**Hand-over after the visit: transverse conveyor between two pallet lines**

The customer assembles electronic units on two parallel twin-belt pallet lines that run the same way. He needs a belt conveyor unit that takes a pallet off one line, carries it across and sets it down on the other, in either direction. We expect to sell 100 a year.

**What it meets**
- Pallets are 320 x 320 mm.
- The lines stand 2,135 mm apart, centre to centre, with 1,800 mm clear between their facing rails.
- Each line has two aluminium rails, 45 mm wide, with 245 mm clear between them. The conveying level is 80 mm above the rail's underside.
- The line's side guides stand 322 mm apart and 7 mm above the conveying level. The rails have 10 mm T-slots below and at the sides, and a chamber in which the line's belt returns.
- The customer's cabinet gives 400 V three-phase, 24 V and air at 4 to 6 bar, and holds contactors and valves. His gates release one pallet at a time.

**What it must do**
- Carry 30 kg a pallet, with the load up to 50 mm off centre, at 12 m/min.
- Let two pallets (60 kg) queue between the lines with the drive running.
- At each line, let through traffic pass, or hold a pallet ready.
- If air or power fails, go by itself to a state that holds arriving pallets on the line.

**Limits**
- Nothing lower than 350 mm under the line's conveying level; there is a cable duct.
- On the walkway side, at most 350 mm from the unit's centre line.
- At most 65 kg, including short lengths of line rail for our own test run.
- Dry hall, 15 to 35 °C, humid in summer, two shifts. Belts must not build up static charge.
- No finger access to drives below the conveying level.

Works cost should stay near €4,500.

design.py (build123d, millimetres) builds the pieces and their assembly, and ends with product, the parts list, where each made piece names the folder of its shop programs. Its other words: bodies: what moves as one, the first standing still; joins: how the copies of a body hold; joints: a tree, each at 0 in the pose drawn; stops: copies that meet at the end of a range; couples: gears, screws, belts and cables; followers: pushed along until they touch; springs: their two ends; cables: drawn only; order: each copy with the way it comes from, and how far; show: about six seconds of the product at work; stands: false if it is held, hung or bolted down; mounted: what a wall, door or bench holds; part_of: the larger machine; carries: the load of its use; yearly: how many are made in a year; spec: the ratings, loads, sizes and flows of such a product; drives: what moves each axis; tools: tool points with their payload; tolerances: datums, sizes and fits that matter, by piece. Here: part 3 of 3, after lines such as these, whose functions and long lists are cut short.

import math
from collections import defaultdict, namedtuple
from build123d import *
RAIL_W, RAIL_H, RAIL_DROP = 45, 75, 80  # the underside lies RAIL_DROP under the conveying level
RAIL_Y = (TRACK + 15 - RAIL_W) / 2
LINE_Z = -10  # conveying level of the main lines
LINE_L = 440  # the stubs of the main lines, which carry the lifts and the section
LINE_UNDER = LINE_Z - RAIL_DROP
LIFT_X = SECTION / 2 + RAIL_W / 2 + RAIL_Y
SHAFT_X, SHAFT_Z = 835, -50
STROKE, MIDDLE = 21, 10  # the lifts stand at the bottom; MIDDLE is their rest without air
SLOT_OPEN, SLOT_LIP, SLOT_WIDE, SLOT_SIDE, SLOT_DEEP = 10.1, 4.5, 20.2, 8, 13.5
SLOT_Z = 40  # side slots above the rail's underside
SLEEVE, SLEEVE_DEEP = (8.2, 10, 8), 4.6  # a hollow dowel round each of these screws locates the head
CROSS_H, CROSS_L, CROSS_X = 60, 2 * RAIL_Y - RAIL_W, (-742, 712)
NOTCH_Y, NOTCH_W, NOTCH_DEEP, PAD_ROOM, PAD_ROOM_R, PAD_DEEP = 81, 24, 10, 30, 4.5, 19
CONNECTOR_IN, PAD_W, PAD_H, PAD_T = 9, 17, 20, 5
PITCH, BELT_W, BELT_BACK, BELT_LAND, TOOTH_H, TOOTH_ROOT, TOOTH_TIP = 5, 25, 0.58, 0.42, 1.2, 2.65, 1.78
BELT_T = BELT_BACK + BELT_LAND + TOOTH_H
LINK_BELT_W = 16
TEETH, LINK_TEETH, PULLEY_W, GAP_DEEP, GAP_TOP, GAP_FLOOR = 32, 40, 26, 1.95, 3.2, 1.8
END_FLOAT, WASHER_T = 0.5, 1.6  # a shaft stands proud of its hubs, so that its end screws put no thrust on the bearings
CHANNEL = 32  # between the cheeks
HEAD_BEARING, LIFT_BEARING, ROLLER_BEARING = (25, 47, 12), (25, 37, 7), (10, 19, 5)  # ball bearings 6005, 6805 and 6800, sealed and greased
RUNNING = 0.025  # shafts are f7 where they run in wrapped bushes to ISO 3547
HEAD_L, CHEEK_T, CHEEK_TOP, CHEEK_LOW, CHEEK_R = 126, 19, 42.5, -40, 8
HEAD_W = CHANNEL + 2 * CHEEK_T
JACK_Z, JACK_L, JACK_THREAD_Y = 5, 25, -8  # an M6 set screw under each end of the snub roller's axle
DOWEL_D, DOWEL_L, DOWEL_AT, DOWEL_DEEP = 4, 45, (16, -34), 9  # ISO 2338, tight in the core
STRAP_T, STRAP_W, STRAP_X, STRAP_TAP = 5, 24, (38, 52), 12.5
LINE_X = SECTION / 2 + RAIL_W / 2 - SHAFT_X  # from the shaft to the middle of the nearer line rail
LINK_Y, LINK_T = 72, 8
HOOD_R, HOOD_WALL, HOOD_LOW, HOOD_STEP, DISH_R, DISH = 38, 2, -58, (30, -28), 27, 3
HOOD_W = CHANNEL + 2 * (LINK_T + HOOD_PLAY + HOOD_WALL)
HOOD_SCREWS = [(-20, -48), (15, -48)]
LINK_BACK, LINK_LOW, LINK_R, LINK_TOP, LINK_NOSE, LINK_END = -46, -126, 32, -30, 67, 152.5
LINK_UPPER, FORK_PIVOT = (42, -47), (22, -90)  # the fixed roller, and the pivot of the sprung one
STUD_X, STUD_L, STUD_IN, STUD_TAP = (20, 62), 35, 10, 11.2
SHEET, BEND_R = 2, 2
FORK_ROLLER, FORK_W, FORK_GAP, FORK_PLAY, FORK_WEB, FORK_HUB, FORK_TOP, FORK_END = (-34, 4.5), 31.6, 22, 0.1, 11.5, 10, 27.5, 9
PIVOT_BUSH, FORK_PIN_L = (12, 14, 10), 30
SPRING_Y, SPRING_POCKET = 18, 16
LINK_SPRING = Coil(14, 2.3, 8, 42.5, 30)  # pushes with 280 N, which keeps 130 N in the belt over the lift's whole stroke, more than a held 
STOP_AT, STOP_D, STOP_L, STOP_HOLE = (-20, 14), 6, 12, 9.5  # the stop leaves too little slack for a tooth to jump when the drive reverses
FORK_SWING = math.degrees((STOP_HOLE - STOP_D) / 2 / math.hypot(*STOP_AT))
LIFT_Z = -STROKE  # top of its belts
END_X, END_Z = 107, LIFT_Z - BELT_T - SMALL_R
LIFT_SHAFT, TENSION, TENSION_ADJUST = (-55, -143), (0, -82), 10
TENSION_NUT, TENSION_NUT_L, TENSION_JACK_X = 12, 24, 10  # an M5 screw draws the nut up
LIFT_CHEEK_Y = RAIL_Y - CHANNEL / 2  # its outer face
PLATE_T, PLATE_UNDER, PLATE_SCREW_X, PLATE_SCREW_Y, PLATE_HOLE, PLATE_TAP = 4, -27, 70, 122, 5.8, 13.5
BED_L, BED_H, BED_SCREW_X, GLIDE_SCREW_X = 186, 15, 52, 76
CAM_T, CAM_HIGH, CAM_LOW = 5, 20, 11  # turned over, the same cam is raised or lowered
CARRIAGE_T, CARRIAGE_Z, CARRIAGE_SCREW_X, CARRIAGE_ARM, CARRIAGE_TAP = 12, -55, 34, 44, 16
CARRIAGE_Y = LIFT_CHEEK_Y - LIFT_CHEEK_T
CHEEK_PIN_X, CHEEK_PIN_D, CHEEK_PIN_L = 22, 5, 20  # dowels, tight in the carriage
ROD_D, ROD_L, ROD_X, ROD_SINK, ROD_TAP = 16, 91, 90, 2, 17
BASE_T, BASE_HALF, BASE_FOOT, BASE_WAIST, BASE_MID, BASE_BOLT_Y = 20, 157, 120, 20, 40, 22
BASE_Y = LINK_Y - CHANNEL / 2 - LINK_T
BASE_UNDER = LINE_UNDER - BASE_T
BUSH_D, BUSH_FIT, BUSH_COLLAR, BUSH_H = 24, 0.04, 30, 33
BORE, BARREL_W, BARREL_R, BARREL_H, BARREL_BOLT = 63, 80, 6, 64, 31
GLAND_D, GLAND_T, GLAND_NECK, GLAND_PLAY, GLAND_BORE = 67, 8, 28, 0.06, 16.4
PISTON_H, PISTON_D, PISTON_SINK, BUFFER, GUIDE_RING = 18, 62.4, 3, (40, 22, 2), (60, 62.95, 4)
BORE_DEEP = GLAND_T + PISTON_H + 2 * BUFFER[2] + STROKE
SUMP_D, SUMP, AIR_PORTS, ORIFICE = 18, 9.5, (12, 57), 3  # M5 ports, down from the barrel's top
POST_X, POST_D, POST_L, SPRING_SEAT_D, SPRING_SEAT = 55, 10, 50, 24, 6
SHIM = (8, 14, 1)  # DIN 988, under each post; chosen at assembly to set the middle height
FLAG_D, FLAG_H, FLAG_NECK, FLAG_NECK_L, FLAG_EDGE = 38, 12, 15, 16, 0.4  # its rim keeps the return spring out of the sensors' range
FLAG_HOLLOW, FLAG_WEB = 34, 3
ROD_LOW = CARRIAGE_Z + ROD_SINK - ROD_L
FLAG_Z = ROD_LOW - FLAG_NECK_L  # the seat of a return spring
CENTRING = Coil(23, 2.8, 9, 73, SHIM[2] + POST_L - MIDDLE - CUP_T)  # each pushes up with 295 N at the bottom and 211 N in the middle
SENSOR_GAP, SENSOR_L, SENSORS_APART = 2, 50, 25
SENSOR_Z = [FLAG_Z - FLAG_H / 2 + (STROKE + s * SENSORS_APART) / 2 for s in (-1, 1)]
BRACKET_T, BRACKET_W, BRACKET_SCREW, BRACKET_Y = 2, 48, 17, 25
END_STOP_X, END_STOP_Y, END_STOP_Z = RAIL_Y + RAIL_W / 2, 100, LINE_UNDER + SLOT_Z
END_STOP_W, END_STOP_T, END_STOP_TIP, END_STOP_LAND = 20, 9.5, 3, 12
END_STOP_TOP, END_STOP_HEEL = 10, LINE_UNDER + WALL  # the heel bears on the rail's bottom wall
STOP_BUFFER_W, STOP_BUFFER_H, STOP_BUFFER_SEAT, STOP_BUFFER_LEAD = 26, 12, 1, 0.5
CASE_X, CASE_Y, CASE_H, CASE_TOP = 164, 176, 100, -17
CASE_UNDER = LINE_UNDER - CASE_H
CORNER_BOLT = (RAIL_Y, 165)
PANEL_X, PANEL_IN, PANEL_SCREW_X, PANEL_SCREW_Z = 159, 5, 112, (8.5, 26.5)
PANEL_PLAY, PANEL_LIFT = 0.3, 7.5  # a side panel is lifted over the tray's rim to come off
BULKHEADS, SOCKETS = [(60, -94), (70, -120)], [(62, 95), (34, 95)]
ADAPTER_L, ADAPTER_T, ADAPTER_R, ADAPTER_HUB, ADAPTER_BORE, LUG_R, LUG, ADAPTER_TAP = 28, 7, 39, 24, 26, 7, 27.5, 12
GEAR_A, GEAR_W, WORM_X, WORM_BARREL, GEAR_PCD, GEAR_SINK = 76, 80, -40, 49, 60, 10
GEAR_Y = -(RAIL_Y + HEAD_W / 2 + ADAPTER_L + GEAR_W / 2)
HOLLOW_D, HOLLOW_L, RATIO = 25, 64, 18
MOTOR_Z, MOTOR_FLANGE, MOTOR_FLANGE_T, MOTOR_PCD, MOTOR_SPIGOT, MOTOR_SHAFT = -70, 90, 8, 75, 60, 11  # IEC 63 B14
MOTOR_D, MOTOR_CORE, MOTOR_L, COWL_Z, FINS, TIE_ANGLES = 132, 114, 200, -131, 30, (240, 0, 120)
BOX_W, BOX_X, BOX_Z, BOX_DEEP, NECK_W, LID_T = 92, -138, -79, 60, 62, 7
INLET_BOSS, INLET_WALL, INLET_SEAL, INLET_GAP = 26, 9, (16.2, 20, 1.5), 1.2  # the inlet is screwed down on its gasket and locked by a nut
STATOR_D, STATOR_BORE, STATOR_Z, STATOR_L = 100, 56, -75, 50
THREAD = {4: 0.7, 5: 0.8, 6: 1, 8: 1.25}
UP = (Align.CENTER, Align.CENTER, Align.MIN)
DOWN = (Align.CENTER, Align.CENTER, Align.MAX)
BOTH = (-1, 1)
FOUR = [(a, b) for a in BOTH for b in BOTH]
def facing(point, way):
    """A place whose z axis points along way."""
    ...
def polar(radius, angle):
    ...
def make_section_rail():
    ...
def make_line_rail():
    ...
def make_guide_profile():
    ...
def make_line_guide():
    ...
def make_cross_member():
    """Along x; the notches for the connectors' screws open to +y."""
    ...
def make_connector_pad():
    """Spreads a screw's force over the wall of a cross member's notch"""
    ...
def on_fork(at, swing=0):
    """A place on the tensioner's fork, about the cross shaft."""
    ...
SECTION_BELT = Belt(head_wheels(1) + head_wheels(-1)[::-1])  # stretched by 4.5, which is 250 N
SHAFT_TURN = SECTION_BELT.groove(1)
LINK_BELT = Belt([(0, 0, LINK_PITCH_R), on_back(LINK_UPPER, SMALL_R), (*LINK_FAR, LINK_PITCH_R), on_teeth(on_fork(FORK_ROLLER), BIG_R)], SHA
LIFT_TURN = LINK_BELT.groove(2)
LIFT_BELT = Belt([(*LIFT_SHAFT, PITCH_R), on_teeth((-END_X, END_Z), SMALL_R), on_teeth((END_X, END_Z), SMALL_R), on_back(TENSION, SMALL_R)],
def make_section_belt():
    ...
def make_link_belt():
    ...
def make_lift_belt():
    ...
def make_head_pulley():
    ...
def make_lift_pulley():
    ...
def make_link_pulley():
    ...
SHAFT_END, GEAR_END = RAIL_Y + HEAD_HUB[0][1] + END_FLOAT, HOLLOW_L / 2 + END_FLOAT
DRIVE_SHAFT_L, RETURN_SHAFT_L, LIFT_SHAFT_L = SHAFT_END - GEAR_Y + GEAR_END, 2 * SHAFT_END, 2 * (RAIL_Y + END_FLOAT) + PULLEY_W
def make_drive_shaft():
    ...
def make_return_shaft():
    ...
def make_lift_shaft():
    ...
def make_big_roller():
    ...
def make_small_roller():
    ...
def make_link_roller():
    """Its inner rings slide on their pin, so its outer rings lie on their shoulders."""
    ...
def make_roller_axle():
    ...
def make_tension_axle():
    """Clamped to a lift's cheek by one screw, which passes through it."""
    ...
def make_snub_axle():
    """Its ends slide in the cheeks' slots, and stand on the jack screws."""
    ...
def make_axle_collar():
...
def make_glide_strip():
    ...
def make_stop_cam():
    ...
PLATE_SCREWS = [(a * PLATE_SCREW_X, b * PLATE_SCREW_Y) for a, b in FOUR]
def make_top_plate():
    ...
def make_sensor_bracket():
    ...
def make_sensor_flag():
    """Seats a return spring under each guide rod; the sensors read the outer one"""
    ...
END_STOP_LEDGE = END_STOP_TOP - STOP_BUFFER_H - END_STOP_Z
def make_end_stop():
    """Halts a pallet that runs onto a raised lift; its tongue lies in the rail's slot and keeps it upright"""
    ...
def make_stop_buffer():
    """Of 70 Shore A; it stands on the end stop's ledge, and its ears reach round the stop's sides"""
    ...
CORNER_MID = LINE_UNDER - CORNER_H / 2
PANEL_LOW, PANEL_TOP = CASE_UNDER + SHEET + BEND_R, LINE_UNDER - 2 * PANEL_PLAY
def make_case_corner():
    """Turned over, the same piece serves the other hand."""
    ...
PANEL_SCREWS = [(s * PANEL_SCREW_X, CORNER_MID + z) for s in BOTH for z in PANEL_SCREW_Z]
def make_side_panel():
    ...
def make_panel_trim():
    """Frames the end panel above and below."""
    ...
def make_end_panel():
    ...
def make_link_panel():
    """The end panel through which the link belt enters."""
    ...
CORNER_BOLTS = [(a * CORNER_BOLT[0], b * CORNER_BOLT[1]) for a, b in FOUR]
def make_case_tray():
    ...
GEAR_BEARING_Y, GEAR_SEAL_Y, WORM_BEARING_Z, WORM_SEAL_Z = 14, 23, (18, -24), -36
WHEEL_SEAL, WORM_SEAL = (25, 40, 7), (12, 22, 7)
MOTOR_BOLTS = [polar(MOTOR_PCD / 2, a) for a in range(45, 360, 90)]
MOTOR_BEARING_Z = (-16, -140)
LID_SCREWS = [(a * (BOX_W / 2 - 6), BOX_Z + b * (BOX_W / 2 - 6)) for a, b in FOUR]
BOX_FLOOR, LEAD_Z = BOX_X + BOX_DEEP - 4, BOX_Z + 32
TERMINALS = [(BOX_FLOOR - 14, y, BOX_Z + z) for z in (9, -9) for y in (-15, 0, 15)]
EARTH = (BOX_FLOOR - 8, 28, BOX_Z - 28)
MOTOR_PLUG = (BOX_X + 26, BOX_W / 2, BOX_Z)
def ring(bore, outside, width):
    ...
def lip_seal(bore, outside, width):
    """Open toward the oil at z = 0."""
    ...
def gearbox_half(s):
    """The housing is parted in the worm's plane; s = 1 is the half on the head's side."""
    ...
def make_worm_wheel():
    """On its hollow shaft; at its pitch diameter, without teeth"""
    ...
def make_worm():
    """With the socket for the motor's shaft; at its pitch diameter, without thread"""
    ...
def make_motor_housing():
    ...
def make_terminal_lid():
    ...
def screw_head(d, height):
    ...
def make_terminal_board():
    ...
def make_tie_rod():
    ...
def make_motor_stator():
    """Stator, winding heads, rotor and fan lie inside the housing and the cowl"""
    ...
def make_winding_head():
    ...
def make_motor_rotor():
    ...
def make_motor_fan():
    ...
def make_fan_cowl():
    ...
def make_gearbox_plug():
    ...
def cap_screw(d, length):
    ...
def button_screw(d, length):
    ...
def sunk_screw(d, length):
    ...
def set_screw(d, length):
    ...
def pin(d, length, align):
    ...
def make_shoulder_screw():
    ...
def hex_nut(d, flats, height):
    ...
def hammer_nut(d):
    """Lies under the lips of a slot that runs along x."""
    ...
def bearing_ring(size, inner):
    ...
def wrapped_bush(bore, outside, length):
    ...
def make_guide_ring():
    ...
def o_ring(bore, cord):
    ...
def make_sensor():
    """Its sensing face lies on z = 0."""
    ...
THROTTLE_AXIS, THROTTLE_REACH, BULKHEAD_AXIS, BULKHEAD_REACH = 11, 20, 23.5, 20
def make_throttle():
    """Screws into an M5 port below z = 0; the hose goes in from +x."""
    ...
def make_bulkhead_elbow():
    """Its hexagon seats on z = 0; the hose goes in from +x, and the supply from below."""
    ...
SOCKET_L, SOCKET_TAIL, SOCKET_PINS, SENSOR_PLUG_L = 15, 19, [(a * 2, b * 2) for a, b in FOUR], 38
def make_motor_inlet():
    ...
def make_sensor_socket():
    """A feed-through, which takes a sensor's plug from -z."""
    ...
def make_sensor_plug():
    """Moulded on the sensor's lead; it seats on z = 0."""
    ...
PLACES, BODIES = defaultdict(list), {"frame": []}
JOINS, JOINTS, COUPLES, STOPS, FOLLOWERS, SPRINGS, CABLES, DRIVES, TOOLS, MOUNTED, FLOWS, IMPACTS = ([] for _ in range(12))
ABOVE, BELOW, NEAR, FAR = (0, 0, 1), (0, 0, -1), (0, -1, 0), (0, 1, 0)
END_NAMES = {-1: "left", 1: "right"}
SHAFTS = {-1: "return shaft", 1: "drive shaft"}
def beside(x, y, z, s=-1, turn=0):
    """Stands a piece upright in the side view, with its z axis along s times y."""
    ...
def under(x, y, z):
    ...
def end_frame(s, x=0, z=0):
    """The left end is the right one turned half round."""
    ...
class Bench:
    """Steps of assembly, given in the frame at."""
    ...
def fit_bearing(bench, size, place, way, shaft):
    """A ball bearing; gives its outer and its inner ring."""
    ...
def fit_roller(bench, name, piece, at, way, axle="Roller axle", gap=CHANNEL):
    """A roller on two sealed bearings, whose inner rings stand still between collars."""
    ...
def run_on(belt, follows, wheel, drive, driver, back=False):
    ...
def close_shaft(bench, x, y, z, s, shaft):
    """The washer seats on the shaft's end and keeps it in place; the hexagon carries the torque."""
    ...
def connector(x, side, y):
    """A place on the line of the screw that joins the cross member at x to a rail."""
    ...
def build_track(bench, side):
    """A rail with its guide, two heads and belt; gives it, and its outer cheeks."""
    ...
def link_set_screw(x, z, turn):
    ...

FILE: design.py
def thread_shaft(section, end):
    """A cross shaft, with what is threaded on it from the near side; gives the take-off pulley and the endless link belt that hangs on it."""
    bench, shaft = section.within(end_frame(end, SHAFT_X, SHAFT_Z)), SHAFTS[end]
    way, face = (0, -end, 0), HOOD_W / 2 - DISH - LINK_Y
    bench.put("Drive shaft" if end > 0 else "Return shaft", beside(0, SHAFT_END, 0, turn=SHAFT_TURN), way=way, travel=120, body=shaft)
    group = bench.aside()
    hood = group.put("Hood", beside(0, -LINK_Y, 0))
    collar = group.put("Tube collar", beside(0, face, 0, 1))
    JOINS.append([collar, hood, "glue"])
    JOINS.append([group.put("Guard tube", beside(0, face, 0, 1)), collar, "glue"])
    drive = bench.aside()
    wheel = drive.put("Link pulley", beside(0, -LINK_Y, 0, turn=SHAFT_TURN), body=shaft)
    belt = drive.put("Link belt", beside(0, -LINK_Y, 0), way=FAR)
    group.fit(drive, f"{END_NAMES[end]} link belt on its pulley", BELOW, 100)
    bench.fit(group, f"{END_NAMES[end]} take-off", way, 420)
    bench.put("Set screw M5x8", link_set_screw(0, 0, SHAFT_TURN), body=shaft)
    bench.joint(shaft, "hinge", "frame", (0, 0, 0), FAR)
    return wheel, belt


def fit_gearmotor(section):
    bench = section.within(end_frame(1, SHAFT_X, SHAFT_Z))
    face = -RAIL_Y - HEAD_W / 2
    bench.put("Gear flange", beside(0, face, 0), travel=140)
    bench.put("Cap screw M5x16", *[beside(x, face - ADAPTER_T, z) for x, z in FLANGE_BOLTS])
    box = bench.within(bench.at * Pos(0, GEAR_Y, 0))
    motor = bench.within(box.at * Pos(WORM_X, 0, MOTOR_Z))
    wheel, worm = box.copy("Worm wheel", beside(0, 0, 0, turn=SHAFT_TURN), SHAFTS[1]), box.copy("Worm", Pos(WORM_X, 0, 0), "rotor")
    stator, rotor = motor.copy("Motor stator", Pos(0, 0, STATOR_Z)), motor.copy("Motor rotor", Location(), "rotor")
    parts = [
        box.copy("Gearbox inner half", Location()), box.copy("Gearbox outer half", Location()), wheel, worm, stator, rotor,
        *[box.copy("Wheel bearing", beside(0, s * GEAR_BEARING_Y, 0, s)) for s in BOTH],
        *[box.copy("Wheel seal", beside(0, s * GEAR_SEAL_Y, 0, s)) for s in BOTH],
        *[box.copy("Worm bearing", Pos(WORM_X, 0, z)) for z in WORM_BEARING_Z],
        box.copy("Worm seal", under(WORM_X, 0, WORM_SEAL_Z)),
        *[motor.copy(piece, Location()) for piece in ("Motor housing", "Terminal board", "Fan cowl")],
        *[motor.copy("Winding head", Pos(0, 0, STATOR_Z) * Rot(a, 0, 0) * Pos(0, 0, STATOR_L / 2)) for a in (0, 180)],
        *[motor.copy("Motor bearing", Pos(0, 0, z)) for z in MOTOR_BEARING_Z],
        motor.copy("Motor fan", Pos(0, 0, 20 - MOTOR_L), "rotor"),
        *[motor.copy("Motor tie rod", Pos(*polar(MOTOR_CORE / 2 + 4, a), COWL_Z - 1)) for a in TIE_ANGLES],
        *[motor.copy("Motor bolt", Pos(x, y, MOTOR_FLANGE_T)) for x, y in MOTOR_BOLTS],
        *[motor.copy("Motor screw", facing((*polar(MOTOR_D / 2 + 0.7, a + 4), COWL_Z - 7), (*polar(1, a + 4), 0))) for a in TIE_ANGLES],
    ]
    bench.step(parts, NEAR, 140)
    wall = facing(MOTOR_PLUG, FAR)
    motor.put("Inlet seal", wall, travel=30)
    motor.put("Motor inlet", wall * Pos(0, 0, INLET_GAP), travel=30)
    motor.put("Socket nut", wall * under(0, 0, -INLET_WALL), path=[(0, -10, 0), (-60, 0, 0)])
    lid = [motor.copy("Terminal lid", Location()), *[motor.copy("Motor screw", facing((BOX_X + 4, y, z), (-1, 0, 0))) for y, z in LID_SCREWS]]
    bench.step(lid, (-1, 0, 0), 40)
    box.put("Cap screw M5x80", *[beside(x, GEAR_SINK - GEAR_W / 2, z) for x, z in LUGS], travel=100)
    close_shaft(box, 0, -GEAR_END, 0, -1, SHAFTS[1])
    JOINS.append([box.put("Gearbox plug", beside(0, -GEAR_W / 2, 0)), parts[1], "press"])  # it holds by ribs on its skirt
    motor.joint("rotor", "hinge", "frame", (0, 0, STATOR_Z), ABOVE)
    COUPLES.append({"follows": "rotor", "drive": SHAFTS[1], "ratio": RATIO, "between": [worm, wheel], "unit": True})
    DRIVES.append({"joint": SHAFTS[1], "by": [stator, rotor], "rated": 16, "peak": 32, "speed": 450, "brake": False})  # 1.27 N m x 18 x 0.7; 75 rpm, 12 m/min
    x, y, z = MOTOR_PLUG
    for (u, v), end, colour in zip(SOCKET_PINS, [*TERMINALS[:3], EARTH], ("brown", "black", "grey", "green")):
        lead(motor, 1.6, f"{colour} plastic", ((x + u, y + INLET_GAP - SOCKET_TAIL, z + v), NEAR), (end, (1, 0, 0)))
    for (x, y, z), colour in zip(TERMINALS[:3], ("brown", "black", "grey")):
        lead(motor, 1.6, f"{colour} plastic", ((x + 4, y, z + 2), ABOVE), ((BOX_FLOOR - 2, y / 6, LEAD_Z), (1, 0, 0)), ((5 - STATOR_D / 2, y / 6, LEAD_Z), (1, 0, 0)))


def lead(bench, d, finish, *through):
    CABLES.append({"d": d, "finish": finish, "through": [["frame", bench.point(*at), bench.way(way)] for at, way in through]})

def build_cylinder(lift, name):
    """The base with its bushes, springs and cylinder; the carriage on its rods."""
    base = lift.put("Lift base", Pos(0, 0, LINE_UNDER))
    for x, y in GUIDE_RODS:
        bush = lift.put("Guide bush", Pos(x, y, LINE_UNDER))
        JOINS.append([bush, base, "press"])
        JOINS.extend([lift.put("Rod bush", place), bush, "press"] for place in (Pos(x, y, LINE_UNDER + BUSH_H - ROD_BUSH[2]), under(x, y, BASE_UNDER + ROD_BUSH[2])))
    seat, collars = LINE_UNDER - SPRING_SEAT, []
    for (x, y), which in zip(POSTS, ("inner", "outer")):
        joint = f"{name} {which} collar"
        lift.put("Shim ring", Pos(x, y, seat))
        spring = lift.put("Centring spring", Pos(x, y, seat))
        collar = lift.put("Spring collar", Pos(x, y, CARRIAGE_Z), body=joint)
        post = lift.put("Shoulder screw", Pos(x, y, seat + SHIM[2]), travel=80)
        lift.joint(joint, "slide", "frame", (x, y, CARRIAGE_Z), ABOVE, range=[0, MIDDLE])
        SPRINGS.append({"copy": spring, "from": ["frame", lift.point(x, y, seat)], "to": [joint, lift.point(x, y, seat + CENTRING.fitted)]})
        STOPS.append({"joint": joint, "at": MIDDLE, "between": [collar, post]})
        collars.append((joint, collar))
    group = lift.aside()
    gland = group.put("Cylinder gland", Pos(0, 0, BASE_UNDER))
    JOINS.append([group.put("Rod bush", Pos(0, 0, LINE_UNDER - ROD_BUSH[2])), gland, "press"])
    group.put("Rod seal", Pos(0, 0, BASE_UNDER + ROD_GROOVE[2]), way=BELOW)  # the O-rings are greased, and folded or stretched into their grooves
    group.put("Gland seal", Pos(0, 0, BASE_UNDER + GLAND_GROOVE[2]), way=BELOW)
    lift.fit(group, f"{name} gland", BELOW)
    group, low = lift.aside(name), BASE_UNDER - BORE_DEEP + BUFFER[2]
    piston = group.put("Piston", Pos(0, 0, low))
    group.put("Piston seal", Pos(0, 0, low + PISTON_GROOVE[2]), way=BELOW)
    group.put("Guide ring", Pos(0, 0, low + RING_GROOVE[2] - GUIDE_RING[2] / 2), in_place="opened")
    buffers = [group.put("Buffer", under(0, 0, low)), group.put("Buffer", Pos(0, 0, low + PISTON_H))]
    JOINS.extend([buffer, piston, "glue"] for buffer in buffers)
    group.put("Lift rod", Pos(0, 0, ROD_LOW))
    group.put("Sealing ring", under(0, 0, low))
    group.put("Cap screw M8x30", under(0, 0, low - SEALING_RING[2]))
    lift.fit(group, f"{name} piston", BELOW, 120)
    barrel = lift.put("Cylinder barrel", Pos(0, 0, BASE_UNDER), way=BELOW, travel=80)
    lift.put("Cap screw M6x80", *[under(x, y, BASE_UNDER - BARREL_H) for x, y in BARREL_BOLTS], travel=90)
    lift.put("Throttle", *[beside(0, -BARREL_W / 2, BASE_UNDER - z) for z in AIR_PORTS])
    moving = lift.within(body=name)
    moving.put("Lift rod", *[Pos(x, y, ROD_LOW) for x, y in GUIDE_RODS], travel=110)
    carriage = moving.put("Carriage", Pos(0, 0, CARRIAGE_Z))
    moving.put("Cap screw M8x25", *[Pos(x, y, CARRIAGE_Z + CARRIAGE_T) for x, y in [*GUIDE_RODS, (0, 0)]])
    for s in BOTH:
        JOINS.extend([dowel, carriage, "press"] for dowel in moving.put("Dowel 5x20", *[beside(x, s * (CARRIAGE_Y - CHEEK_PIN_L / 2), z, s) for x, z in CHEEK_PINS]))
    for x, y in GUIDE_RODS:
        spring = lift.put("Return spring", Pos(x, y, FLAG_Z), way=BELOW)
        moving.put("Sensor flag", Pos(x, y, FLAG_Z), way=BELOW)
        moving.put("Cap screw M8x30", under(x, y, FLAG_Z - FLAG_WEB))
        SPRINGS.append({"copy": spring, "from": ["frame", lift.point(x, y, BASE_UNDER)], "to": [name, lift.point(x, y, FLAG_Z)]})
    lift.joint(name, "slide", "frame", (0, 0, LINE_UNDER), ABOVE, range=[0, STROKE])
    STOPS.extend([{"joint": name, "at": 0, "between": [buffers[0], barrel]}, {"joint": name, "at": STROKE, "between": [buffers[1], gland]}])
    FOLLOWERS.extend({"joint": joint, "between": [collar, carriage], "toward": 1} for joint, collar in collars)
    for z, room in zip(AIR_PORTS, ((ROD_D / 2 + 4, 0, BASE_UNDER - GLAND_T - 5), (SUMP_D / 2 - 1, 0, BASE_UNDER - BORE_DEEP - 4))):
        FLOWS.append({"of": "air", "bar": 6, "in": lift.point(THROTTLE_REACH - 2, -BARREL_W / 2 - THROTTLE_AXIS, BASE_UNDER - z), "out": lift.point(*room), "bore": 2})
    DRIVES.append({"joint": name, "by": [barrel, piston], "rated": 780, "peak": 1390, "speed": 60, "brake": False})  # 63 bore at 4 and 6 bar, less friction and the return springs


def build_lift_side(lift, name, s, raised):
    """A cheek with its pulley, rollers, bed, cam and belt."""
    shaft, side = f"{name} shaft", f"{name} {'far' if s > 0 else 'near'}"
    (x, z), y, face = LIFT_SHAFT, s * RAIL_Y, s * LIFT_CHEEK_Y
    group = lift.aside()
    cheek = group.put("Lift cheek far" if s > 0 else "Lift cheek near", beside(0, face, 0))
    outer, inner = fit_bearing(group, "6805", beside(x, face, z, -s), (0, s, 0), shaft)
    wheel = group.put("Lift pulley", beside(x, y, z, -s, LIFT_TURN), way=(0, s, 0), body=shaft)  # the inner ring is backed through the cheek's hole
    JOINS.extend([[outer, cheek, "press"], [wheel, inner, "press"]])
    lift.fit(group, f"{side} cheek", (0, s, 0))
    lift.put("Cap screw M6x20", *[beside(u, face - s * CARRIAGE_SINK, v, s) for u, v in CARRIAGE_SCREWS])
    rollers = {}
    for which, (u, v) in zip(("inner", "outer"), END_ROLLERS):
        rollers[f"{side} {which} roller"] = fit_roller(lift, f"{side} {which} roller", "Small roller", (u, y, v), (0, s, 0))
    lift.put("Button screw M6x25", *[beside(u, s * CARRIAGE_Y, v, -s) for u, v in END_ROLLERS], travel=30)
    group = lift.aside()
    group.put("Belt bed", Pos(0, y, PLATE_UNDER))
    glide = group.put("Glide strip", Pos(0, y, PLATE_UNDER))
    group.put("Sunk screw M4x10", *[Pos(k * GLIDE_SCREW_X, y, LIFT_Z - BELT_T - GLIDE_SINK) for k in BOTH])
    lift.fit(group, f"{side} bed", (0, s, 0))
    belt = lift.put("Lift belt", beside(0, y, 0), in_place="wound")  # endless: it is slipped on from the open side, before the tension roller goes in
    lift.put("Stop cam", beside(0, y + s * CHANNEL / 2, END_Z, s, 0 if raised else 180))
    for piece, places in (("Button screw M6x16", END_ROLLERS), ("Button screw M6x45", BED_SCREWS)):
        lift.put(piece, *[beside(u, y + s * (CHANNEL / 2 + CAM_T), v, s) for u, v in places], travel=70)
    (u, v), behind = TENSION, s * (CARRIAGE_Y - TENSION_NUT / 2)
    lift.put("Tension nut", Pos(u, behind, v), way=BELOW)
    lift.put("Cap screw M5x45", Pos(u + TENSION_JACK_X, behind, CARRIAGE_Z + CARRIAGE_T))
    rollers[f"{side} tension roller"] = fit_roller(lift, f"{side} tension roller", "Small roller", (u, y, v), BELOW, "Tension axle")
    lift.put("End washer", beside(u, y + s * CHANNEL / 2, v, s))
    lift.put("Cap screw M6x55", beside(u, y + s * (CHANNEL / 2 + WASHER_T), v, s), travel=70)
    for joint, roller_copy in rollers.items():
        run_on(belt, joint, roller_copy, shaft, wheel, "tension" in joint)
    return glide


def fasten_link_plate(kit, s):
    """The screws of axle, pivot and spring block, and the guard's studs, in the plate on the side s."""
    y = s * (CHANNEL / 2 + LINK_T) - LINK_Y
    kit.put("Button screw M6x20", *[beside(x, y, z, s) for x, z in LINK_SCREWS], travel=30)
    kit.put("Stud M4x35", *[under(x, y - s * LINK_T / 2, LINK_LOW + STUD_IN - STUD_L) for x in STUD_X])


def fit_tensioner(kit, name, plate):
    """The fork with its roller, between stop pin and spring; the belt holds it against the spring. Gives the roller."""
    joint, swing = f"{name} link fork", round(FORK_SWING, 1)

    def place(at=(0, 0), y=0):
        x, z = on_fork(at)
        return x, y - LINK_Y, z

    stop = kit.put("Dowel 6x12", beside(*place(STOP_AT, CHANNEL / 2 + LINK_T)))
    kit.joint(joint, "hinge", "frame", place(), kit.way(NEAR), range=[-swing, swing], holds_by="load")
    group = kit.aside(joint)
    fork = group.put("Link fork", beside(*place()))
    JOINS.extend([group.put("Pivot bush", beside(*place(y=s * (FORK_W / 2 - PIVOT_BUSH[2])), s)), fork, "press"] for s in BOTH)
    wheel = fit_roller(group, f"{name} link lower roller", "Link roller", place(FORK_ROLLER), (-1, 0, 0), None, FORK_GAP)
    JOINS.extend([[group.put("Dowel 10x30", beside(*place(FORK_ROLLER, FORK_PIN_L / 2))), fork, "press"], [stop, plate, "press"]])
    group.put("Link pivot", beside(*place()), body="frame")
    kit.fit(group, joint, NEAR)
    seats = [place((x, SPRING_Y)) for x in (0, LINK_SPRING.fitted)]
    spring = kit.put("Link spring", facing(seats[0], (1, 0, 0)), travel=45)
    kit.put("Spring block", beside(*place()), way=(1, 0, 0), travel=30)
    SPRINGS.append({"copy": spring, "from": [joint, kit.point(*seats[0])], "to": ["frame", kit.point(*seats[1])]})
    STOPS.extend({"joint": joint, "at": s * swing, "between": [fork, stop]} for s in BOTH)
    return wheel


def begin_link(lift, end):
    """The inner plate, with the two rollers that lead the link belt under the line rail."""
    kit, name = lift.within(end_frame(end, SHAFT_X, SHAFT_Z)), END_NAMES[end]
    plate = kit.put("Link plate", beside(0, -BASE_Y, 0))
    kit.put("Sunk screw M6x20", *[beside(x, -BASE_Y - LINK_T, z) for x, z in LINK_BOLTS], travel=30)
    (x, z), upper = LINK_UPPER, f"{name} link upper roller"
    rollers = {upper: fit_roller(kit, upper, "Small roller", (x, -LINK_Y, z), NEAR), f"{name} link lower roller": fit_tensioner(kit, name, plate)}
    fasten_link_plate(kit, 1)
    return rollers


def close_link(site, end, take_off, belt, rollers):
    """The lift's shaft with its link pulley, the outer plate, the straps and the guard."""
    kit, name, (x, z) = site.within(end_frame(end, SHAFT_X, SHAFT_Z)), f"{END_NAMES[end]} lift", LIFT_SHAFT
    shaft = f"{name} shaft"
    wheel = site.put("Link pulley", beside(x, -LINK_Y, z, turn=LIFT_TURN), path=[(0, -(PULLEY_W + LINK_BELT_W + 1) / 2, 0), (0, 0, -80)], body=shaft)
    site.put("Lift shaft", beside(x, LIFT_SHAFT_L / 2, z, turn=LIFT_TURN), way=FAR, travel=340, body=shaft)
    site.put("Set screw M5x8", link_set_screw(x, z, LIFT_TURN), body=shaft)
    for s in BOTH:
        close_shaft(site, x, s * LIFT_SHAFT_L / 2, z, s, shaft)
    site.joint(shaft, "hinge", name, (x, 0, z), FAR)
    kit.put("Link plate", beside(0, -LINK_Y - CHANNEL / 2, 0), way=BELOW, travel=110)
    fasten_link_plate(kit, -1)
    for s in BOTH:
        kit.put("Button screw M4x8", *[beside(u, s * HOOD_W / 2 - LINK_Y, v, s) for u, v in HOOD_SCREWS], travel=11)
    for s in BOTH:
        kit.put("Strap", under(0, s * RAIL_Y, CHEEK_LOW))
        kit.put("Cap screw M6x16", *[under(u, s * RAIL_Y, CHEEK_LOW - STRAP_T) for u in STRAP_X])
        kit.put("Cap screw M8x16", under(LINE_X, s * RAIL_Y, CHEEK_LOW - STRAP_T))
    kit.put("Link guard", beside(0, -LINK_Y, 0), way=BELOW, travel=110)
    kit.put("Nut M4", *[under(u, v - LINK_Y, LINK_LOW - SHEET) for u, v in STUDS])
    run_on(belt, shaft, wheel, SHAFTS[end], take_off)
    for joint, roller_copy in rollers.items():
        run_on(belt, joint, roller_copy, SHAFTS[end], take_off, "upper" in joint)


def lay_hoses(lift):
    """Each hose turns back in a loop, so that it can be pushed into its elbow through the case's open side."""
    ahead, back, start, level = (1, 0, 0), (-1, 0, 0), -BARREL_W / 2 - THROTTLE_AXIS, CASE_UNDER + SHEET + BULKHEAD_AXIS
    for port, (x, y) in zip(AIR_PORTS[::-1], BULKHEADS):
        z, mouth = BASE_UNDER - port, x + BULKHEAD_REACH
        across = Vector(0, y - start, level - z)
        apex = Vector(mouth + across.length / 2, start, z) + across / 2
        lead(lift, 6, "blue plastic", ((THROTTLE_REACH - 10, start, z), ahead), ((mouth, start, z), ahead), (tuple(apex), tuple(across.normalized())),
             ((mouth, y, level), back), ((mouth - 10, y, level), back))


def lay_sensor_leads(lift):
    """Each lead rises from its sensor and loops over into its plug."""
    start, top = FLAG_D / 2 + SENSOR_GAP + SENSOR_L, CASE_UNDER + SOCKET_L + SENSOR_PLUG_L
    for z, (x, y), bend in zip(SENSOR_Z, SOCKETS, (29, 14)):
        across = Vector(x - ROD_X, y - start - bend, 0)
        apex = Vector(ROD_X, start + bend, max(top, z + bend) + across.length / 2) + across / 2
        lead(lift, 4, "black rubber", ((ROD_X, start, z), FAR), ((ROD_X, start + bend, z + bend), ABOVE), (tuple(apex), tuple(across.normalized())), ((x, y, top), BELOW))


def build_case(lift, name):
    case, floor = lift.aside(), CASE_UNDER + SHEET
    case.put("Case tray", Pos(0, 0, CASE_UNDER))
    case.put("Case corner", *[Pos(0, 0, CORNER_MID) * Rot(90 - 90 * b, 90 - 90 * a, 0) for a, b in FOUR], way=ABOVE)
    case.put("Panel trim", Pos(PANEL_X + SHEET / 2, 0, floor) * Rot(0, 0, 90), travel=120)
    for piece, x in (("Link panel", -PANEL_X - SHEET), ("End panel", PANEL_X)):
        case.put(piece, Pos(x, 0, 0) * Plane.YZ.location, way=ABOVE, travel=120)
    case.put("Panel trim", under(PANEL_X + SHEET / 2, 0, PANEL_TOP) * Rot(0, 0, 90), way=ABOVE)
    case.put("Bulkhead elbow", *[Pos(x, y, floor) for x, y in BULKHEADS])
    case.put("Bulkhead nut", *[under(x, y, CASE_UNDER) for x, y in BULKHEADS])
    case.put("Sensor socket", *[under(x, y, CASE_UNDER) for x, y in SOCKETS])
    case.put("Socket nut", *[Pos(x, y, floor) for x, y in SOCKETS])
    lift.fit(case, f"{name} case", BELOW, 200)
    lift.put("Cap screw M6x110", *[under(x, y, CASE_UNDER) for x, y in CORNER_BOLTS], travel=130)
    lift.put("Sensor plug", *[Pos(x, y, CASE_UNDER + SOCKET_L) for x, y in SOCKETS], travel=20)
    lay_sensor_leads(lift)
    lay_hoses(lift)
    for s in BOTH:
        lift.put("Side panel", beside(0, s * (CASE_Y - SHEET), 0, s), path=[(0, 0, PANEL_LIFT), (0, s * 80, 0)])
        lift.put("Button screw M4x8", *[beside(x, s * CASE_Y, z, s) for x, z in PANEL_SCREWS])


def fit_lift(section, end, take_off, link_belt):
    name, site = f"{END_NAMES[end]} lift", section.within(end_frame(end, LIFT_X))
    lift = site.aside()
    build_cylinder(lift, name)
    moving = lift.within(body=name)
    glide = build_lift_side(moving, name, 1, end > 0)
    build_lift_side(moving, name, -1, end < 0)
    moving.put("Top plate", Pos(0, 0, PLATE_UNDER))
    moving.put("Sunk screw M5x16", *[Pos(u, v, PLATE_UNDER + PLATE_T) for u, v in PLATE_SCREWS])
    group = lift.aside()
    group.put("Sensor bracket", beside(0, BRACKET_Y + BRACKET_T, 0))
    group.put("Sensor", *[beside(ROD_X, FLAG_D / 2 + SENSOR_GAP, v, 1) for v in SENSOR_Z])
    for y, s in ((BRACKET_Y, -1), (BRACKET_Y + BRACKET_T, 1)):
        group.put("Sensor nut", *[beside(ROD_X, y, v, s) for v in SENSOR_Z])
    lift.fit(group, f"{name} sensors", None, path=[(0, 12, 0), (0, 0, -110)])
    lift.put("Button screw M5x10", *[beside(u, BRACKET_Y + BRACKET_T, LINE_UNDER - BASE_T / 2, 1) for u in BRACKET_X], travel=20)
    rollers = begin_link(lift, end)
    for s in BOTH:
        line = lift.aside()
        rail = line.put("Line rail", Pos(s * RAIL_Y, 0, LINE_UNDER) * Rot(0, 0, 90))
        JOINS.append([line.put("Line guide", Pos(s * RAIL_Y, 0, LINE_Z) * Rot(0, 0, -90 * s)), rail, "snap"])
        for piece, y in [("Hammer nut M8", BASE_BOLT_Y), *[("Hammer nut M8", RAIL_Y)] * (s < 0), ("Hammer nut M6", CORNER_BOLT[1])]:
            for k in BOTH:
                line.put(piece, under(s * RAIL_Y, k * y, LINE_UNDER + SLOT_LIP) * Rot(0, 0, 90), way=(0, k, 0), travel=LINE_L / 2)
        lift.fit(line, f"{name} {'outer' if s > 0 else 'inner'} line rail", ABOVE, 120)
        MOUNTED.append(rail)
    lift.put("Cap screw M8x30", *[under(u, v, BASE_UNDER) for u, v in BASE_BOLTS])
    site.fit(lift, name, BELOW, 220)  # on site the lines stand first: the lift is offered up to them, and the section lowered between them
    close_link(site, end, take_off, link_belt, rollers)
    build_case(site, name)
    TOOLS.append({"on": glide, "at": site.point(0, 0, LIFT_Z), "payload_kg": 30})


def fit_end_stops(section, end):
    """The lift's belts hold a pallet against the two buffers until it is lowered between the line's guides."""
    site, outward = section.within(end_frame(end, LIFT_X + END_STOP_X, END_STOP_Z)), (1, 0, 0)
    for s in BOTH:
        y, group = s * END_STOP_Y, site.aside()
        site.put("Hammer nut M6", Pos(-SLOT_LIP, y, 0) * Plane.YZ.location, way=(0, s, 0), travel=LINE_L / 2)
        stop = group.put("End stop", beside(0, y, 0))
        JOINS.append([group.put("Stop buffer", Pos(0, y, END_STOP_LEDGE), way=(-1, 0, 0)), stop, "glue"])  # toughened cyanoacrylate, on the unpainted seat
        site.fit(group, f"{stop} with its buffer", outward)
        site.put("Button screw M6x20", facing((END_STOP_T, y, 0), outward))  # 7 N m, with medium thread locker
        IMPACTS.append({"on": stop, "newtons": 600, "way": site.way(outward), "at": site.point(STOP_BUFFER_SEAT, y, END_STOP_TOP / 2 - END_STOP_Z)})  # 30 kg at 12 m/min on one stop alone


def build_conveyor():
    section = Bench(end_frame(1))
    cheeks = {}
    for side in (1, -1):
        track, cheeks[side] = build_track(section, side)
        section.fit(track, "far track" if side > 0 else "near track", NEAR, 220)
        if side > 0:
            section.put("Cross member", *[Pos(x, 0, SLOT_Z - RAIL_DROP) * Rot(0, 0, -math.copysign(90, x)) for x in CROSS_X], way=NEAR)
            take_offs = {end: thread_shaft(section, end) for end in BOTH}
        for x in CROSS_X:  # pad and screw go in from the side; a ball-end key reaches the screw along the slot
            group, wall = section.aside(), NOTCH_Y + NOTCH_W / 2
            pad = group.put("Connector pad", connector(x, side, wall))
            group.put("Cap screw M8x45", connector(x, side, wall - PAD_T))
            section.fit(group, f"{pad} with its screw", None, path=[(0, -side * 10.9, 0), (math.copysign(CONNECTOR_IN + 4.2, x), 0, 0), (0, 0, 80)])
    for end, side in FOUR:
        if (end, side) != (1, -1):
            close_shaft(section, end * SHAFT_X, side * SHAFT_END, SHAFT_Z, side, SHAFTS[end])
            JOINS.append([section.put("Bearing cap", beside(end * SHAFT_X, side * (RAIL_Y + HEAD_W / 2), SHAFT_Z, side)), cheeks[side][end], "snap"])
    fit_gearmotor(section)
    for end in BOTH:
        fit_lift(section, end, *take_offs[end])
    for end in BOTH:
        fit_end_stops(section, end)
    return section.steps


ORDER = build_conveyor()


def copies(name, piece):
    return [place * piece for place in PLACES[name]]


if __name__ == "__main__":
    assembly = Compound(children=[
        *copies("Section rail", make_section_rail()),  # Section rail
        *copies("Guide profile", make_guide_profile()),  # Guide profile
        *copies("Line rail", make_line_rail()),  # Line rail
        *copies("Line guide", make_line_guide()),  # Line guide
        *copies("Cross member", make_cross_member()),  # Cross member
        *copies("Connector pad", make_connector_pad()),  # Connector pad
        *copies("Head core", make_head_core()),  # Head core
        *copies("Head cheek", make_head_cheek()),  # Head cheek
        *copies("Head cheek mirrored", make_head_cheek_mirrored()),  # Head cheek mirrored
        *copies("Head slide", make_head_slide()),  # Head slide
        *copies("Head guide", make_head_guide()),  # Head guide
        *copies("Bearing cap", make_bearing_cap()),  # Bearing cap
        *copies("Tube flange", make_tube_flange()),  # Tube flange
        *copies("Tube collar", make_tube_collar()),  # Tube collar
        *copies("Guard tube", make_guard_tube()),  # Guard tube
        *copies("Gear flange", make_gear_flange()),  # Gear flange
        *copies("Head pulley", make_head_pulley()),  # Head pulley
        *copies("Lift pulley", make_lift_pulley()),  # Lift pulley
        *copies("Link pulley", make_link_pulley()),  # Link pulley
        *copies("Drive shaft", make_drive_shaft()),  # Drive shaft
        *copies("Return shaft", make_return_shaft()),  # Return shaft
        *copies("Lift shaft", make_lift_shaft()),  # Lift shaft
        *copies("Big roller", make_big_roller()),  # Big roller
        *copies("Small roller", make_small_roller()),  # Small roller
        *copies("Link roller", make_link_roller()),  # Link roller
        *copies("Roller axle", make_roller_axle()),  # Roller axle
        *copies("Snub axle", make_snub_axle()),  # Snub axle
        *copies("Tension axle", make_tension_axle()),  # Tension axle
        *copies("Axle collar", make_axle_collar()),  # Axle collar
        *copies("Hood", make_hood()),  # Hood
        *copies("Link plate", make_link_plate()),  # Link plate
        *copies("Link fork", make_link_fork()),  # Link fork
        *copies("Link pivot", make_link_pivot()),  # Link pivot
        *copies("Link spring", make_link_spring()),  # Link spring
        *copies("Spring block", make_spring_block()),  # Spring block
        *copies("Link guard", make_link_guard()),  # Link guard
        *copies("Strap", make_strap()),  # Strap
        *copies("Lift base", make_lift_base()),  # Lift base
        *copies("Cylinder barrel", make_cylinder_barrel()),  # Cylinder barrel
        *copies("Cylinder gland", make_cylinder_gland()),  # Cylinder gland
        *copies("Piston", make_piston()),  # Piston
        *copies("Buffer", make_buffer()),  # Buffer
        *copies("Lift rod", make_lift_rod()),  # Lift rod
        *copies("Guide bush", make_guide_bush()),  # Guide bush
        *copies("Spring collar", make_spring_collar()),  # Spring collar
        *copies("Centring spring", make_centring_spring()),  # Centring spring
        *copies("Return spring", make_return_spring()),  # Return spring
        *copies("Carriage", make_carriage()),  # Carriage
        *copies("Lift cheek near", make_lift_cheek_near()),  # Lift cheek near
        *copies("Lift cheek far", make_lift_cheek_far()),  # Lift cheek far
        *copies("Tension nut", make_tension_nut()),  # Tension nut
        *copies("Belt bed", make_belt_bed()),  # Belt bed
        *copies("Glide strip", make_glide_strip()),  # Glide strip
        *copies("Stop cam", make_stop_cam()),  # Stop cam
        *copies("Top plate", make_top_plate()),  # Top plate
        *copies("Sensor bracket", make_sensor_bracket()),  # Sensor bracket
        *copies("Sensor flag", make_sensor_flag()),  # Sensor flag
        *copies("End stop", make_end_stop()),  # End stop
        *copies("Stop buffer", make_stop_buffer()),  # Stop buffer
        *copies("Case corner", make_case_corner()),  # Case corner
        *copies("Side panel", make_side_panel()),  # Side panel
        *copies("End panel", make_end_panel()),  # End panel
        *copies("Link panel", make_link_panel()),  # Link panel
        *copies("Panel trim", make_panel_trim()),  # Panel trim
        *copies("Case tray", make_case_tray()),  # Case tray
        *copies("Section belt", make_section_belt()),  # Section belt
        *copies("Link belt", make_link_belt()),  # Link belt
        *copies("Lift belt", make_lift_belt()),  # Lift belt
        *copies("Gearbox inner half", gearbox_half(1)),  # Gearbox inner half
        *copies("Gearbox outer half", gearbox_half(-1)),  # Gearbox outer half
        *copies("Worm wheel", make_worm_wheel()),  # Worm wheel
        *copies("Worm", make_worm()),  # Worm
        *copies("Wheel bearing", ring(25.04, 37, 7)),  # Wheel bearing
        *copies("Wheel seal", lip_seal(*WHEEL_SEAL)),  # Wheel seal
        *copies("Worm bearing", ring(12.04, 24, 6)),  # Worm bearing
        *copies("Worm seal", lip_seal(*WORM_SEAL)),  # Worm seal
        *copies("Gearbox plug", make_gearbox_plug()),  # Gearbox plug
        *copies("Motor housing", make_motor_housing()),  # Motor housing
        *copies("Terminal lid", make_terminal_lid()),  # Terminal lid
        *copies("Terminal board", make_terminal_board()),  # Terminal board
        *copies("Motor stator", make_motor_stator()),  # Motor stator
        *copies("Winding head", make_winding_head()),  # Winding head
        *copies("Motor rotor", make_motor_rotor()),  # Motor rotor
        *copies("Motor bearing", ring(12.04, 32, 10)),  # Motor bearing
        *copies("Motor fan", make_motor_fan()),  # Motor fan
        *copies("Fan cowl", make_fan_cowl()),  # Fan cowl
        *copies("Motor tie rod", make_tie_rod()),  # Motor tie rod
        *copies("Motor bolt", cap_screw(5, 16)),  # Motor bolt
        *copies("Motor screw", screw_head(8, 2.6)),  # Motor screw
        *copies("Motor inlet", make_motor_inlet()),  # Motor inlet
        *copies("Bearing 6005 outer ring", bearing_ring(HEAD_BEARING, False)),  # Bearing 6005 outer ring
        *copies("Bearing 6005 inner ring", bearing_ring(HEAD_BEARING, True)),  # Bearing 6005 inner ring
        *copies("Bearing 6805 outer ring", bearing_ring(LIFT_BEARING, False)),  # Bearing 6805 outer ring
        *copies("Bearing 6805 inner ring", bearing_ring(LIFT_BEARING, True)),  # Bearing 6805 inner ring
        *copies("Bearing 6800 outer ring", bearing_ring(ROLLER_BEARING, False)),  # Bearing 6800 outer ring
        *copies("Bearing 6800 inner ring", bearing_ring(ROLLER_BEARING, True)),  # Bearing 6800 inner ring
        *copies("Rod bush", wrapped_bush(*ROD_BUSH)),  # Rod bush
        *copies("Pivot bush", wrapped_bush(*PIVOT_BUSH)),  # Pivot bush
        *copies("Guide ring", make_guide_ring()),  # Guide ring
        *copies("Rod seal", o_ring(16, 2.5)),  # Rod seal
        *copies("Gland seal", o_ring(63, 2)),  # Gland seal
        *copies("Piston seal", o_ring(57, 3)),  # Piston seal
        *copies("Sealing ring", ring(*SEALING_RING)),  # Sealing ring
        *copies("Inlet seal", ring(*INLET_SEAL)),  # Inlet seal
        *copies("Throttle", make_throttle()),  # Throttle
        *copies("Bulkhead elbow", make_bulkhead_elbow()),  # Bulkhead elbow

        *copies("Bulkhead nut", hex_nut(14, 17, 4)),  # Bulkhead nut
        *copies("Sensor", make_sensor()),  # Sensor
        *copies("Sensor nut", hex_nut(12, 17, 4)),  # Sensor nut
        *copies("Sensor plug", make_sensor_plug()),  # Sensor plug
        *copies("Sensor socket", make_sensor_socket()),  # Sensor socket
        *copies("Socket nut", hex_nut(16, 19, 3)),  # Socket nut
        *copies("Hammer nut M8", hammer_nut(8)),  # Hammer nut M8
        *copies("Hammer nut M6", hammer_nut(6)),  # Hammer nut M6
        *copies("Shoulder screw", make_shoulder_screw()),  # Shoulder screw
        *copies("Shim ring", ring(*SHIM)),  # Shim ring
        *copies("End washer", ring(6.4, 20, WASHER_T)),  # End washer
        *copies("Washer M6", ring(6.4, 12, WASHER_T)),  # Washer M6
        *copies("Nut M4", hex_nut(4, 7, 3.2)),  # Nut M4
        *copies("Stud M4x35", pin(4, STUD_L, DOWN)),  # Stud M4x35
        *copies("Dowel 4x45", pin(DOWEL_D, DOWEL_L, UP)),  # Dowel 4x45
        *copies("Dowel 5x20", pin(CHEEK_PIN_D, CHEEK_PIN_L, UP)),  # Dowel 5x20
        *copies("Dowel 6x12", pin(STOP_D, STOP_L, UP)),  # Dowel 6x12
        *copies("Dowel 10x30", pin(ROLLER_BEARING[0], FORK_PIN_L, UP)),  # Dowel 10x30
        *copies("Centring sleeve", ring(*SLEEVE)),  # Centring sleeve
        *copies("Set screw M5x8", set_screw(5, 8)),  # Set screw M5x8
        *copies("Set screw M6x25", set_screw(6, JACK_L)),  # Set screw M6x25
        *copies("Sunk screw M4x10", sunk_screw(4, 10)),  # Sunk screw M4x10
        *copies("Sunk screw M5x16", sunk_screw(5, 16)),  # Sunk screw M5x16
        *copies("Sunk screw M5x20", sunk_screw(5, 20)),  # Sunk screw M5x20
        *copies("Sunk screw M6x20", sunk_screw(6, 20)),  # Sunk screw M6x20
        *copies("Button screw M4x8", button_screw(4, 8)),  # Button screw M4x8
        *copies("Button screw M5x10", button_screw(5, 10)),  # Button screw M5x10
        *copies("Button screw M6x16", button_screw(6, 16)),  # Button screw M6x16
        *copies("Button screw M6x20", button_screw(6, 20)),  # Button screw M6x20
        *copies("Button screw M6x25", button_screw(6, 25)),  # Button screw M6x25
        *copies("Button screw M6x45", button_screw(6, 45)),  # Button screw M6x45
        *copies("Button screw M8x30", button_screw(8, 30)),  # Button screw M8x30
        *copies("Cap screw M5x16", cap_screw(5, 16)),  # Cap screw M5x16
        *copies("Cap screw M5x45", cap_screw(5, 45)),  # Cap screw M5x45
        *copies("Cap screw M5x80", cap_screw(5, 80)),  # Cap screw M5x80
        *copies("Cap screw M6x16", cap_screw(6, 16)),  # Cap screw M6x16
        *copies("Cap screw M6x20", cap_screw(6, 20)),  # Cap screw M6x20
        *copies("Cap screw M6x55", cap_screw(6, 55)),  # Cap screw M6x55
        *copies("Cap screw M6x80", cap_screw(6, 80)),  # Cap screw M6x80
        *copies("Cap screw M6x110", cap_screw(6, 110)),  # Cap screw M6x110
        *copies("Cap screw M8x16", cap_screw(8, 16)),  # Cap screw M8x16
        *copies("Cap screw M8x25", cap_screw(8, 25)),  # Cap screw M8x25
        *copies("Cap screw M8x30", cap_screw(8, 30)),  # Cap screw M8x30
        *copies("Cap screw M8x45", cap_screw(8, 45)),  # Cap screw M8x45
    ])

# ================================================================ materials and bought parts
EXTRUDED, MACHINED, BENT = "aluminium 6063-T6", "aluminium 6061-T6", "aluminium 5052-H32"
BLACK, SLATE, PANEL_GREY, PALE = "#2c2c2d plastic", "#4c4d4f plastic", "#b8b8b8 paint", "#f0f0f0 paint"
MADE = [
    (EXTRUDED, "aluminium", ["Section rail", "Cross member"]),
    (EXTRUDED, PALE, ["Line rail"]),  # a line's rails are anodised; pale paint sets these stubs apart from what is delivered
    (EXTRUDED, "#2e2e2f paint", ["Case corner"]),
    (MACHINED, "aluminium", ["Head core", "Head cheek", "Head cheek mirrored", "Gear flange", "Tube collar", "Head pulley", "Lift pulley", "Link pulley", "Link fork", "Spring block",
                             "Lift base", "Cylinder barrel", "Cylinder gland", "Piston", "Guide bush", "Carriage", "Lift cheek near", "Lift cheek far", "Belt bed"]),
    (MACHINED, "black anodised aluminium", ["Big roller", "Link roller"]),
    (BENT, "aluminium", ["Link plate", "Link guard"]),
    (BENT, PANEL_GREY, ["Side panel", "End panel", "Link panel", "Case tray"]),
    (BENT, "#4b4c4f paint", ["Top plate"]),
    ("PA12", SLATE, ["Guide profile", "Glide strip"]),
    ("PA6", "#e4e4e4 plastic", ["Line guide"]),
    ("acetal (POM)", SLATE, ["Head slide", "Head guide"]),
    ("acetal (POM)", BLACK, ["Bearing cap", "Tube flange"]),
    ("PVC", BLACK, ["Guard tube", "Panel trim"]),
    ("PA12", BLACK, ["Hood"]),
    ("rubber NBR", "black rubber", ["Buffer"]),
    ("steel C45", "blackened steel", ["Drive shaft", "Return shaft", "Lift shaft"]),
    ("free-cutting steel 11SMnPb30", "blackened steel", ["Small roller", "Roller axle", "Snub axle", "Tension axle", "Axle collar", "Tension nut", "Sensor flag"]),
    ("hardened shaft steel", "steel", ["Lift rod", "Link pivot"]),
    ("wear steel 450 HB", "blackened steel", ["Stop cam"]),
    ("structural steel S355", "zinc steel", ["Strap", "Connector pad"]),
    ("steel DC01", "zinc steel", ["Sensor bracket"]),
    ("phosphor bronze", "bronze", ["Spring collar"]),
    ("spring steel", "steel", ["Centring spring", "Return spring", "Link spring"]),
    (MACHINED, PALE, ["End stop"]),
    ("rubber NBR", "#e4e4e4 rubber", ["Stop buffer"]),
]
PLANNED = {"Link plate": {"threads": [
    *[{"male": False, "d": 4, "pitch": THREAD[4], "from": [x, LINK_LOW, LINK_T / 2], "to": [x, LINK_LOW + STUD_TAP, LINK_T / 2]} for x in STUD_X],
    *[{"male": False, "d": 4, "pitch": THREAD[4], "from": [x, y, LINK_T], "to": [x, y, 0]} for x, y in HOOD_SCREWS],
]}}
STANDARDS = {"Cap screw": "ISO4762", "Button screw": "ISO7380", "Sunk screw": "ISO10642", "Set screw": "ISO4026", "Stud": "ROD", "Dowel": "ISO2338", "Nut": "ISO4032", "Washer": "ISO7089"}
FACED = "polyamide fabric on teeth and back"  # friction 0.2 on the guides and 0.25 under a pallet: a full queue and both lifts loaded ask 13 N m
GEARMOTOR = "worm gearbox 18 to 1, hollow hexagon 14, with three-phase motor 0.18 kW 1350 rpm 230/400 V 0.62 A IP55"


def thread(male, d, pitch, start, end):
    return {"male": male, "d": d, "pitch": pitch, "from": [0, 0, start], "to": [0, 0, end]}


def bought(name, material, finish, grams, *threads, **more):
    return {"bought": name, "material": material, "finish": finish, "grams": grams, **({"threads": list(threads)} if threads else {}), **more}


def bought_belt(belt, form):
    name = f"timing belt T5, {belt.width} wide, antistatic polyurethane with high-flex cords, {form}, {belt.teeth * PITCH} long, {belt.teeth} teeth"
    return bought(name, "TPU", "#5a5b5d rubber", round(0.0024 * belt.width * belt.length), flexible=True)


# Supplies and signals. The line's cabinet holds protection, contactors, valves and the emergency stop, which drops the contactor and vents the valves.
#   400 V three-phase, 0.62 A (2.5 A at start): motor protective switch set to 0.62 A -> reversing contactor -> lockable switch, supplied loose -> motor inlet -> terminal board -> winding in star.
#   Earth: motor inlet -> stud in the terminal box; gearbox, heads, straps and lines are bonded to it by their screws.
#   24 V from a protected low-voltage supply with a 2 A fuse, 10 mA a sensor: controller's inputs -> two M12 feed-throughs in each tray -> plugs -> bottom and top sensor.
#   Air, 4 to 6 bar: lockable venting valve, supplied loose -> 5/3 valve, vented in the middle -> two bulkhead elbows in each tray -> 6 mm hose -> throttle -> under and over the piston.
#   Each throttle meters both ways: its supply needle sets the rise from a vented cylinder, and its exhaust needle the fall of a loaded lift.
# Every screw in a shaft, a fixed axle or a rod is set with medium thread locker, which is not listed among the joins
product = {
    "name": "Tandem transverse conveyor 320 x 320 x 1800",
    "yearly": 100,
    "part_of": "pallet transfer line",  # which has the legs, the lines' belts, and the gates and sensors that let one pallet at a time onto a lift
    "pieces": {
        **{name: {"folder": name.lower().replace(" ", "_"), "material": material, "finish": finish, **PLANNED.get(name, {})} for material, finish, names in MADE for name in names},
        **{name: {"bought": f"{STANDARDS[kind]} {size}", "finish": "zinc steel"} for name in PLACES for kind, _, size in [name.rpartition(" ")] if kind in STANDARDS},
        **{f"Bearing {size} {which} ring": {"bought": f"BEARING {size}"} for size in ("6005", "6805", "6800") for which in ("outer", "inner")},
        "Rod seal": {"bought": "ORING 16x2.5", "material": "rubber NBR"},
        "Gland seal": {"bought": "ORING 63x2", "material": "rubber NBR"},
        "Piston seal": {"bought": "ORING 57x3", "material": "rubber NBR"},
        "Section belt": bought_belt(SECTION_BELT, f"{FACED}, cut from the roll and finger-spliced"),
        "Link belt": bought_belt(LINK_BELT, "endless"),
        "Lift belt": bought_belt(LIFT_BELT, f"{FACED}, endless"),
        "Gearbox inner half": bought(GEARMOTOR, "aluminium", "aluminium", 480),
        "Gearbox outer half": bought(GEARMOTOR, "aluminium", "aluminium", 460),
        "Worm wheel": bought(GEARMOTOR, "bronze", "bronze", 520),
        "Worm": bought(GEARMOTOR, "steel", "steel", 130),
        "Wheel bearing": bought(GEARMOTOR, "steel", "steel", 22),
        "Wheel seal": bought(GEARMOTOR, "rubber NBR", "black rubber", 5),
        "Worm bearing": bought(GEARMOTOR, "steel", "steel", 11),
        "Worm seal": bought(GEARMOTOR, "rubber NBR", "black rubber", 2),
        "Motor housing": bought(GEARMOTOR, "aluminium", "#858587 paint", 1150, {"male": False, "d": 16, "pitch": 1.5, "from": list(MOTOR_PLUG), "to": [MOTOR_PLUG[0], MOTOR_PLUG[1] - INLET_WALL, MOTOR_PLUG[2]]}),
        "Terminal lid": bought(GEARMOTOR, "aluminium", "#8c8c8e paint", 70),
        "Terminal board": bought(GEARMOTOR, "brass studs in bakelite", "brass", 30),
        "Motor stator": bought(GEARMOTOR, "electrical steel", "steel", 1500),
        "Winding head": bought(GEARMOTOR, "copper", "copper", 230),
        "Motor rotor": bought(GEARMOTOR, "steel", "steel", 950),
        "Motor bearing": bought(GEARMOTOR, "steel", "steel", 37),
        "Motor fan": bought(GEARMOTOR, "PP", "black plastic", 35),
        "Fan cowl": bought(GEARMOTOR, "PP", "#333334 plastic", 45),
        "Motor tie rod": bought(GEARMOTOR, "steel", "zinc steel", 20),
        "Motor bolt": bought(GEARMOTOR, "steel", "zinc steel", 4),
        "Motor screw": bought(GEARMOTOR, "steel", "zinc steel", 0.8),
        "Motor inlet": bought("panel connector M12 S with pins, 3 poles and earth, 630 V, 12 A", "brass", "nickel", 24, thread(True, 16, 1.5, 0, -SOCKET_L)),
        "Gearbox plug": bought("hole plug 27, flat", "PA6", BLACK, 2),
        "Inlet seal": bought("flat gasket 16 x 20 x 1.5 for M16", "rubber NBR", "black rubber", 0.2),
        "Dowel 10x30": bought("parallel pin 10 h8 x 30, unplated steel, ISO 2338", "steel", "steel", 18),
        "Centring sleeve": bought("hollow dowel 10 h7 x 8.2 x 8, steel", "steel", "steel", 1.6),
        "Shim ring": bought("shim ring 8 x 14 x 1, steel, DIN 988", "steel", "steel", 0.8),
        "Guide ring": bought("split piston guide ring 63 x 60 x 4, acetal", "acetal (POM)", "black plastic", 1.6, flexible=True),
        "Pivot bush": bought("wrapped composite bush 12 x 14 x 10", "steel with bronze and PTFE lining", "bronze", 3),
        "Rod bush": bought("wrapped composite bush 16 x 18 x 15", "steel with bronze and PTFE lining", "bronze", 6),
        "Sealing ring": bought("flat sealing ring DIN 7603 8 x 12 x 1, copper, for M8", "copper, annealed", "copper", 0.54),
        "Throttle": bought("dual flow control elbow M5 with supply and exhaust needles, 6 mm tube, 10 bar", "brass", "nickel", 12, thread(True, 5, 0.8, 0, -3.5)),
        "Bulkhead elbow": bought("push-in bulkhead elbow M14 x 1, 6 mm tube, 10 bar", "brass", "nickel", 22, thread(True, 14, 1, 0, -14)),
        "Bulkhead nut": bought("panel nut M14 x 1", "brass", "nickel", 3, thread(False, 14, 1, 0, 4)),
        "Sensor": bought("inductive proximity sensor M12 x 1, 4 mm, flush, PNP, 24 V 10 mA", "brass", "nickel", 25, thread(True, 12, 1, 0, SENSOR_L - 8)),
        "Sensor nut": bought("panel nut M12 x 1", "brass", "nickel", 4, thread(False, 12, 1, 0, 4)),
        "Sensor plug": bought("moulded plug M12 A of the sensor's lead, 4 pins, 250 V, 4 A", "PA6", "black plastic", 9, thread(True, 12, 1, 0, -7)),
        "Sensor socket": bought("panel feed-through M12 A, 4 pins, 250 V, 4 A", "brass", "nickel", 23, thread(True, 16, 1.5, 0, -SOCKET_L), thread(False, 12, 1, -SOCKET_L, 9 - SOCKET_L)),
        "Socket nut": bought("panel nut M16 x 1.5", "brass", "nickel", 3, thread(False, 16, 1.5, 0, 3)),
        "Hammer nut M8": bought("hammer nut for profile 45, slot 10, M8, steel", "steel", "zinc steel", 6.6, thread(False, 8, 1.25, 2.5, -6)),
        "Hammer nut M6": bought("hammer nut for profile 45, slot 10, M6, steel", "steel", "zinc steel", 8, thread(False, 6, 1, 2.5, -6)),
        "Shoulder screw": bought("shoulder screw 10 x 50, M8, ISO 7379, 12.9", "alloy steel 12.9", "blackened steel", 45, thread(True, 8, 1.25, -2.8, -13)),
        "End washer": bought("penny washer M6, 20 x 1.6, zinc steel", "steel", "zinc steel", 3.5),
    },
    "bodies": BODIES,
    "joins": JOINS,
    "joints": JOINTS,
    "stops": STOPS,
    "couples": COUPLES,
    "followers": FOLLOWERS,
    "springs": SPRINGS,
    "drives": DRIVES,
    "tools": TOOLS,
    "cables": CABLES,
    "order": ORDER,
    "tolerances": {
        "Guide bush": {"features": [{"at": [(BUSH_D + BUSH_FIT) / 2, 0, -BASE_T / 2], "size": "h6"}]},  # its press fit alone holds it against the return spring
        "Lift rod": {"features": [{"at": [(ROD_D - RUNNING) / 2, 0, ROD_L / 2], "size": "js7"}]},  # both shafts are drawn in the middle of f7
        "Link pivot": {"features": [{"at": [(PIVOT_BUSH[0] - RUNNING) / 2, 0, 0], "size": "js7"}]},
    },
    "stands": False,
    "mounted": MOUNTED,
    "carries": [
        {"on": ["Guide profile-1", "Guide profile-2"], "newtons": 590},  # 60 kg of queued pallets
        *[{"on": [f"Glide strip-{k}", f"Glide strip-{k + 1}"], "newtons": 295} for k in (1, 3)],  # a pallet of 30 kg on each lift
    ],
    "spec": {
        "grams": 55200,
        "volts": 400,
        "watts": 180,
        "loads": [*[{"in": f"Cylinder barrel-{k}", "bar": 6} for k in (1, 2)], {"joint": "drive shaft", "newton_metres": 16}, *IMPACTS],
        "flows": FLOWS,
        "work": [{"drive": f"{name} lift", "by": "fluid", "out": f"{name} lift", "travel": STROKE, "newtons": 295, "rated": 1247} for name in END_NAMES.values()],  # at 4 bar
    },
    "show": [
        {"move": {"left lift": MIDDLE, "right lift": MIDDLE}, "seconds": 0.6},
        {"move": {"left lift": STROKE, "right lift": STROKE}, "seconds": 0.6},
        {"move": {"drive shaft": 1800}, "seconds": 4, "steady": True},
        {"move": {"left lift": MIDDLE, "right lift": 0}, "seconds": 0.8},
    ],
}
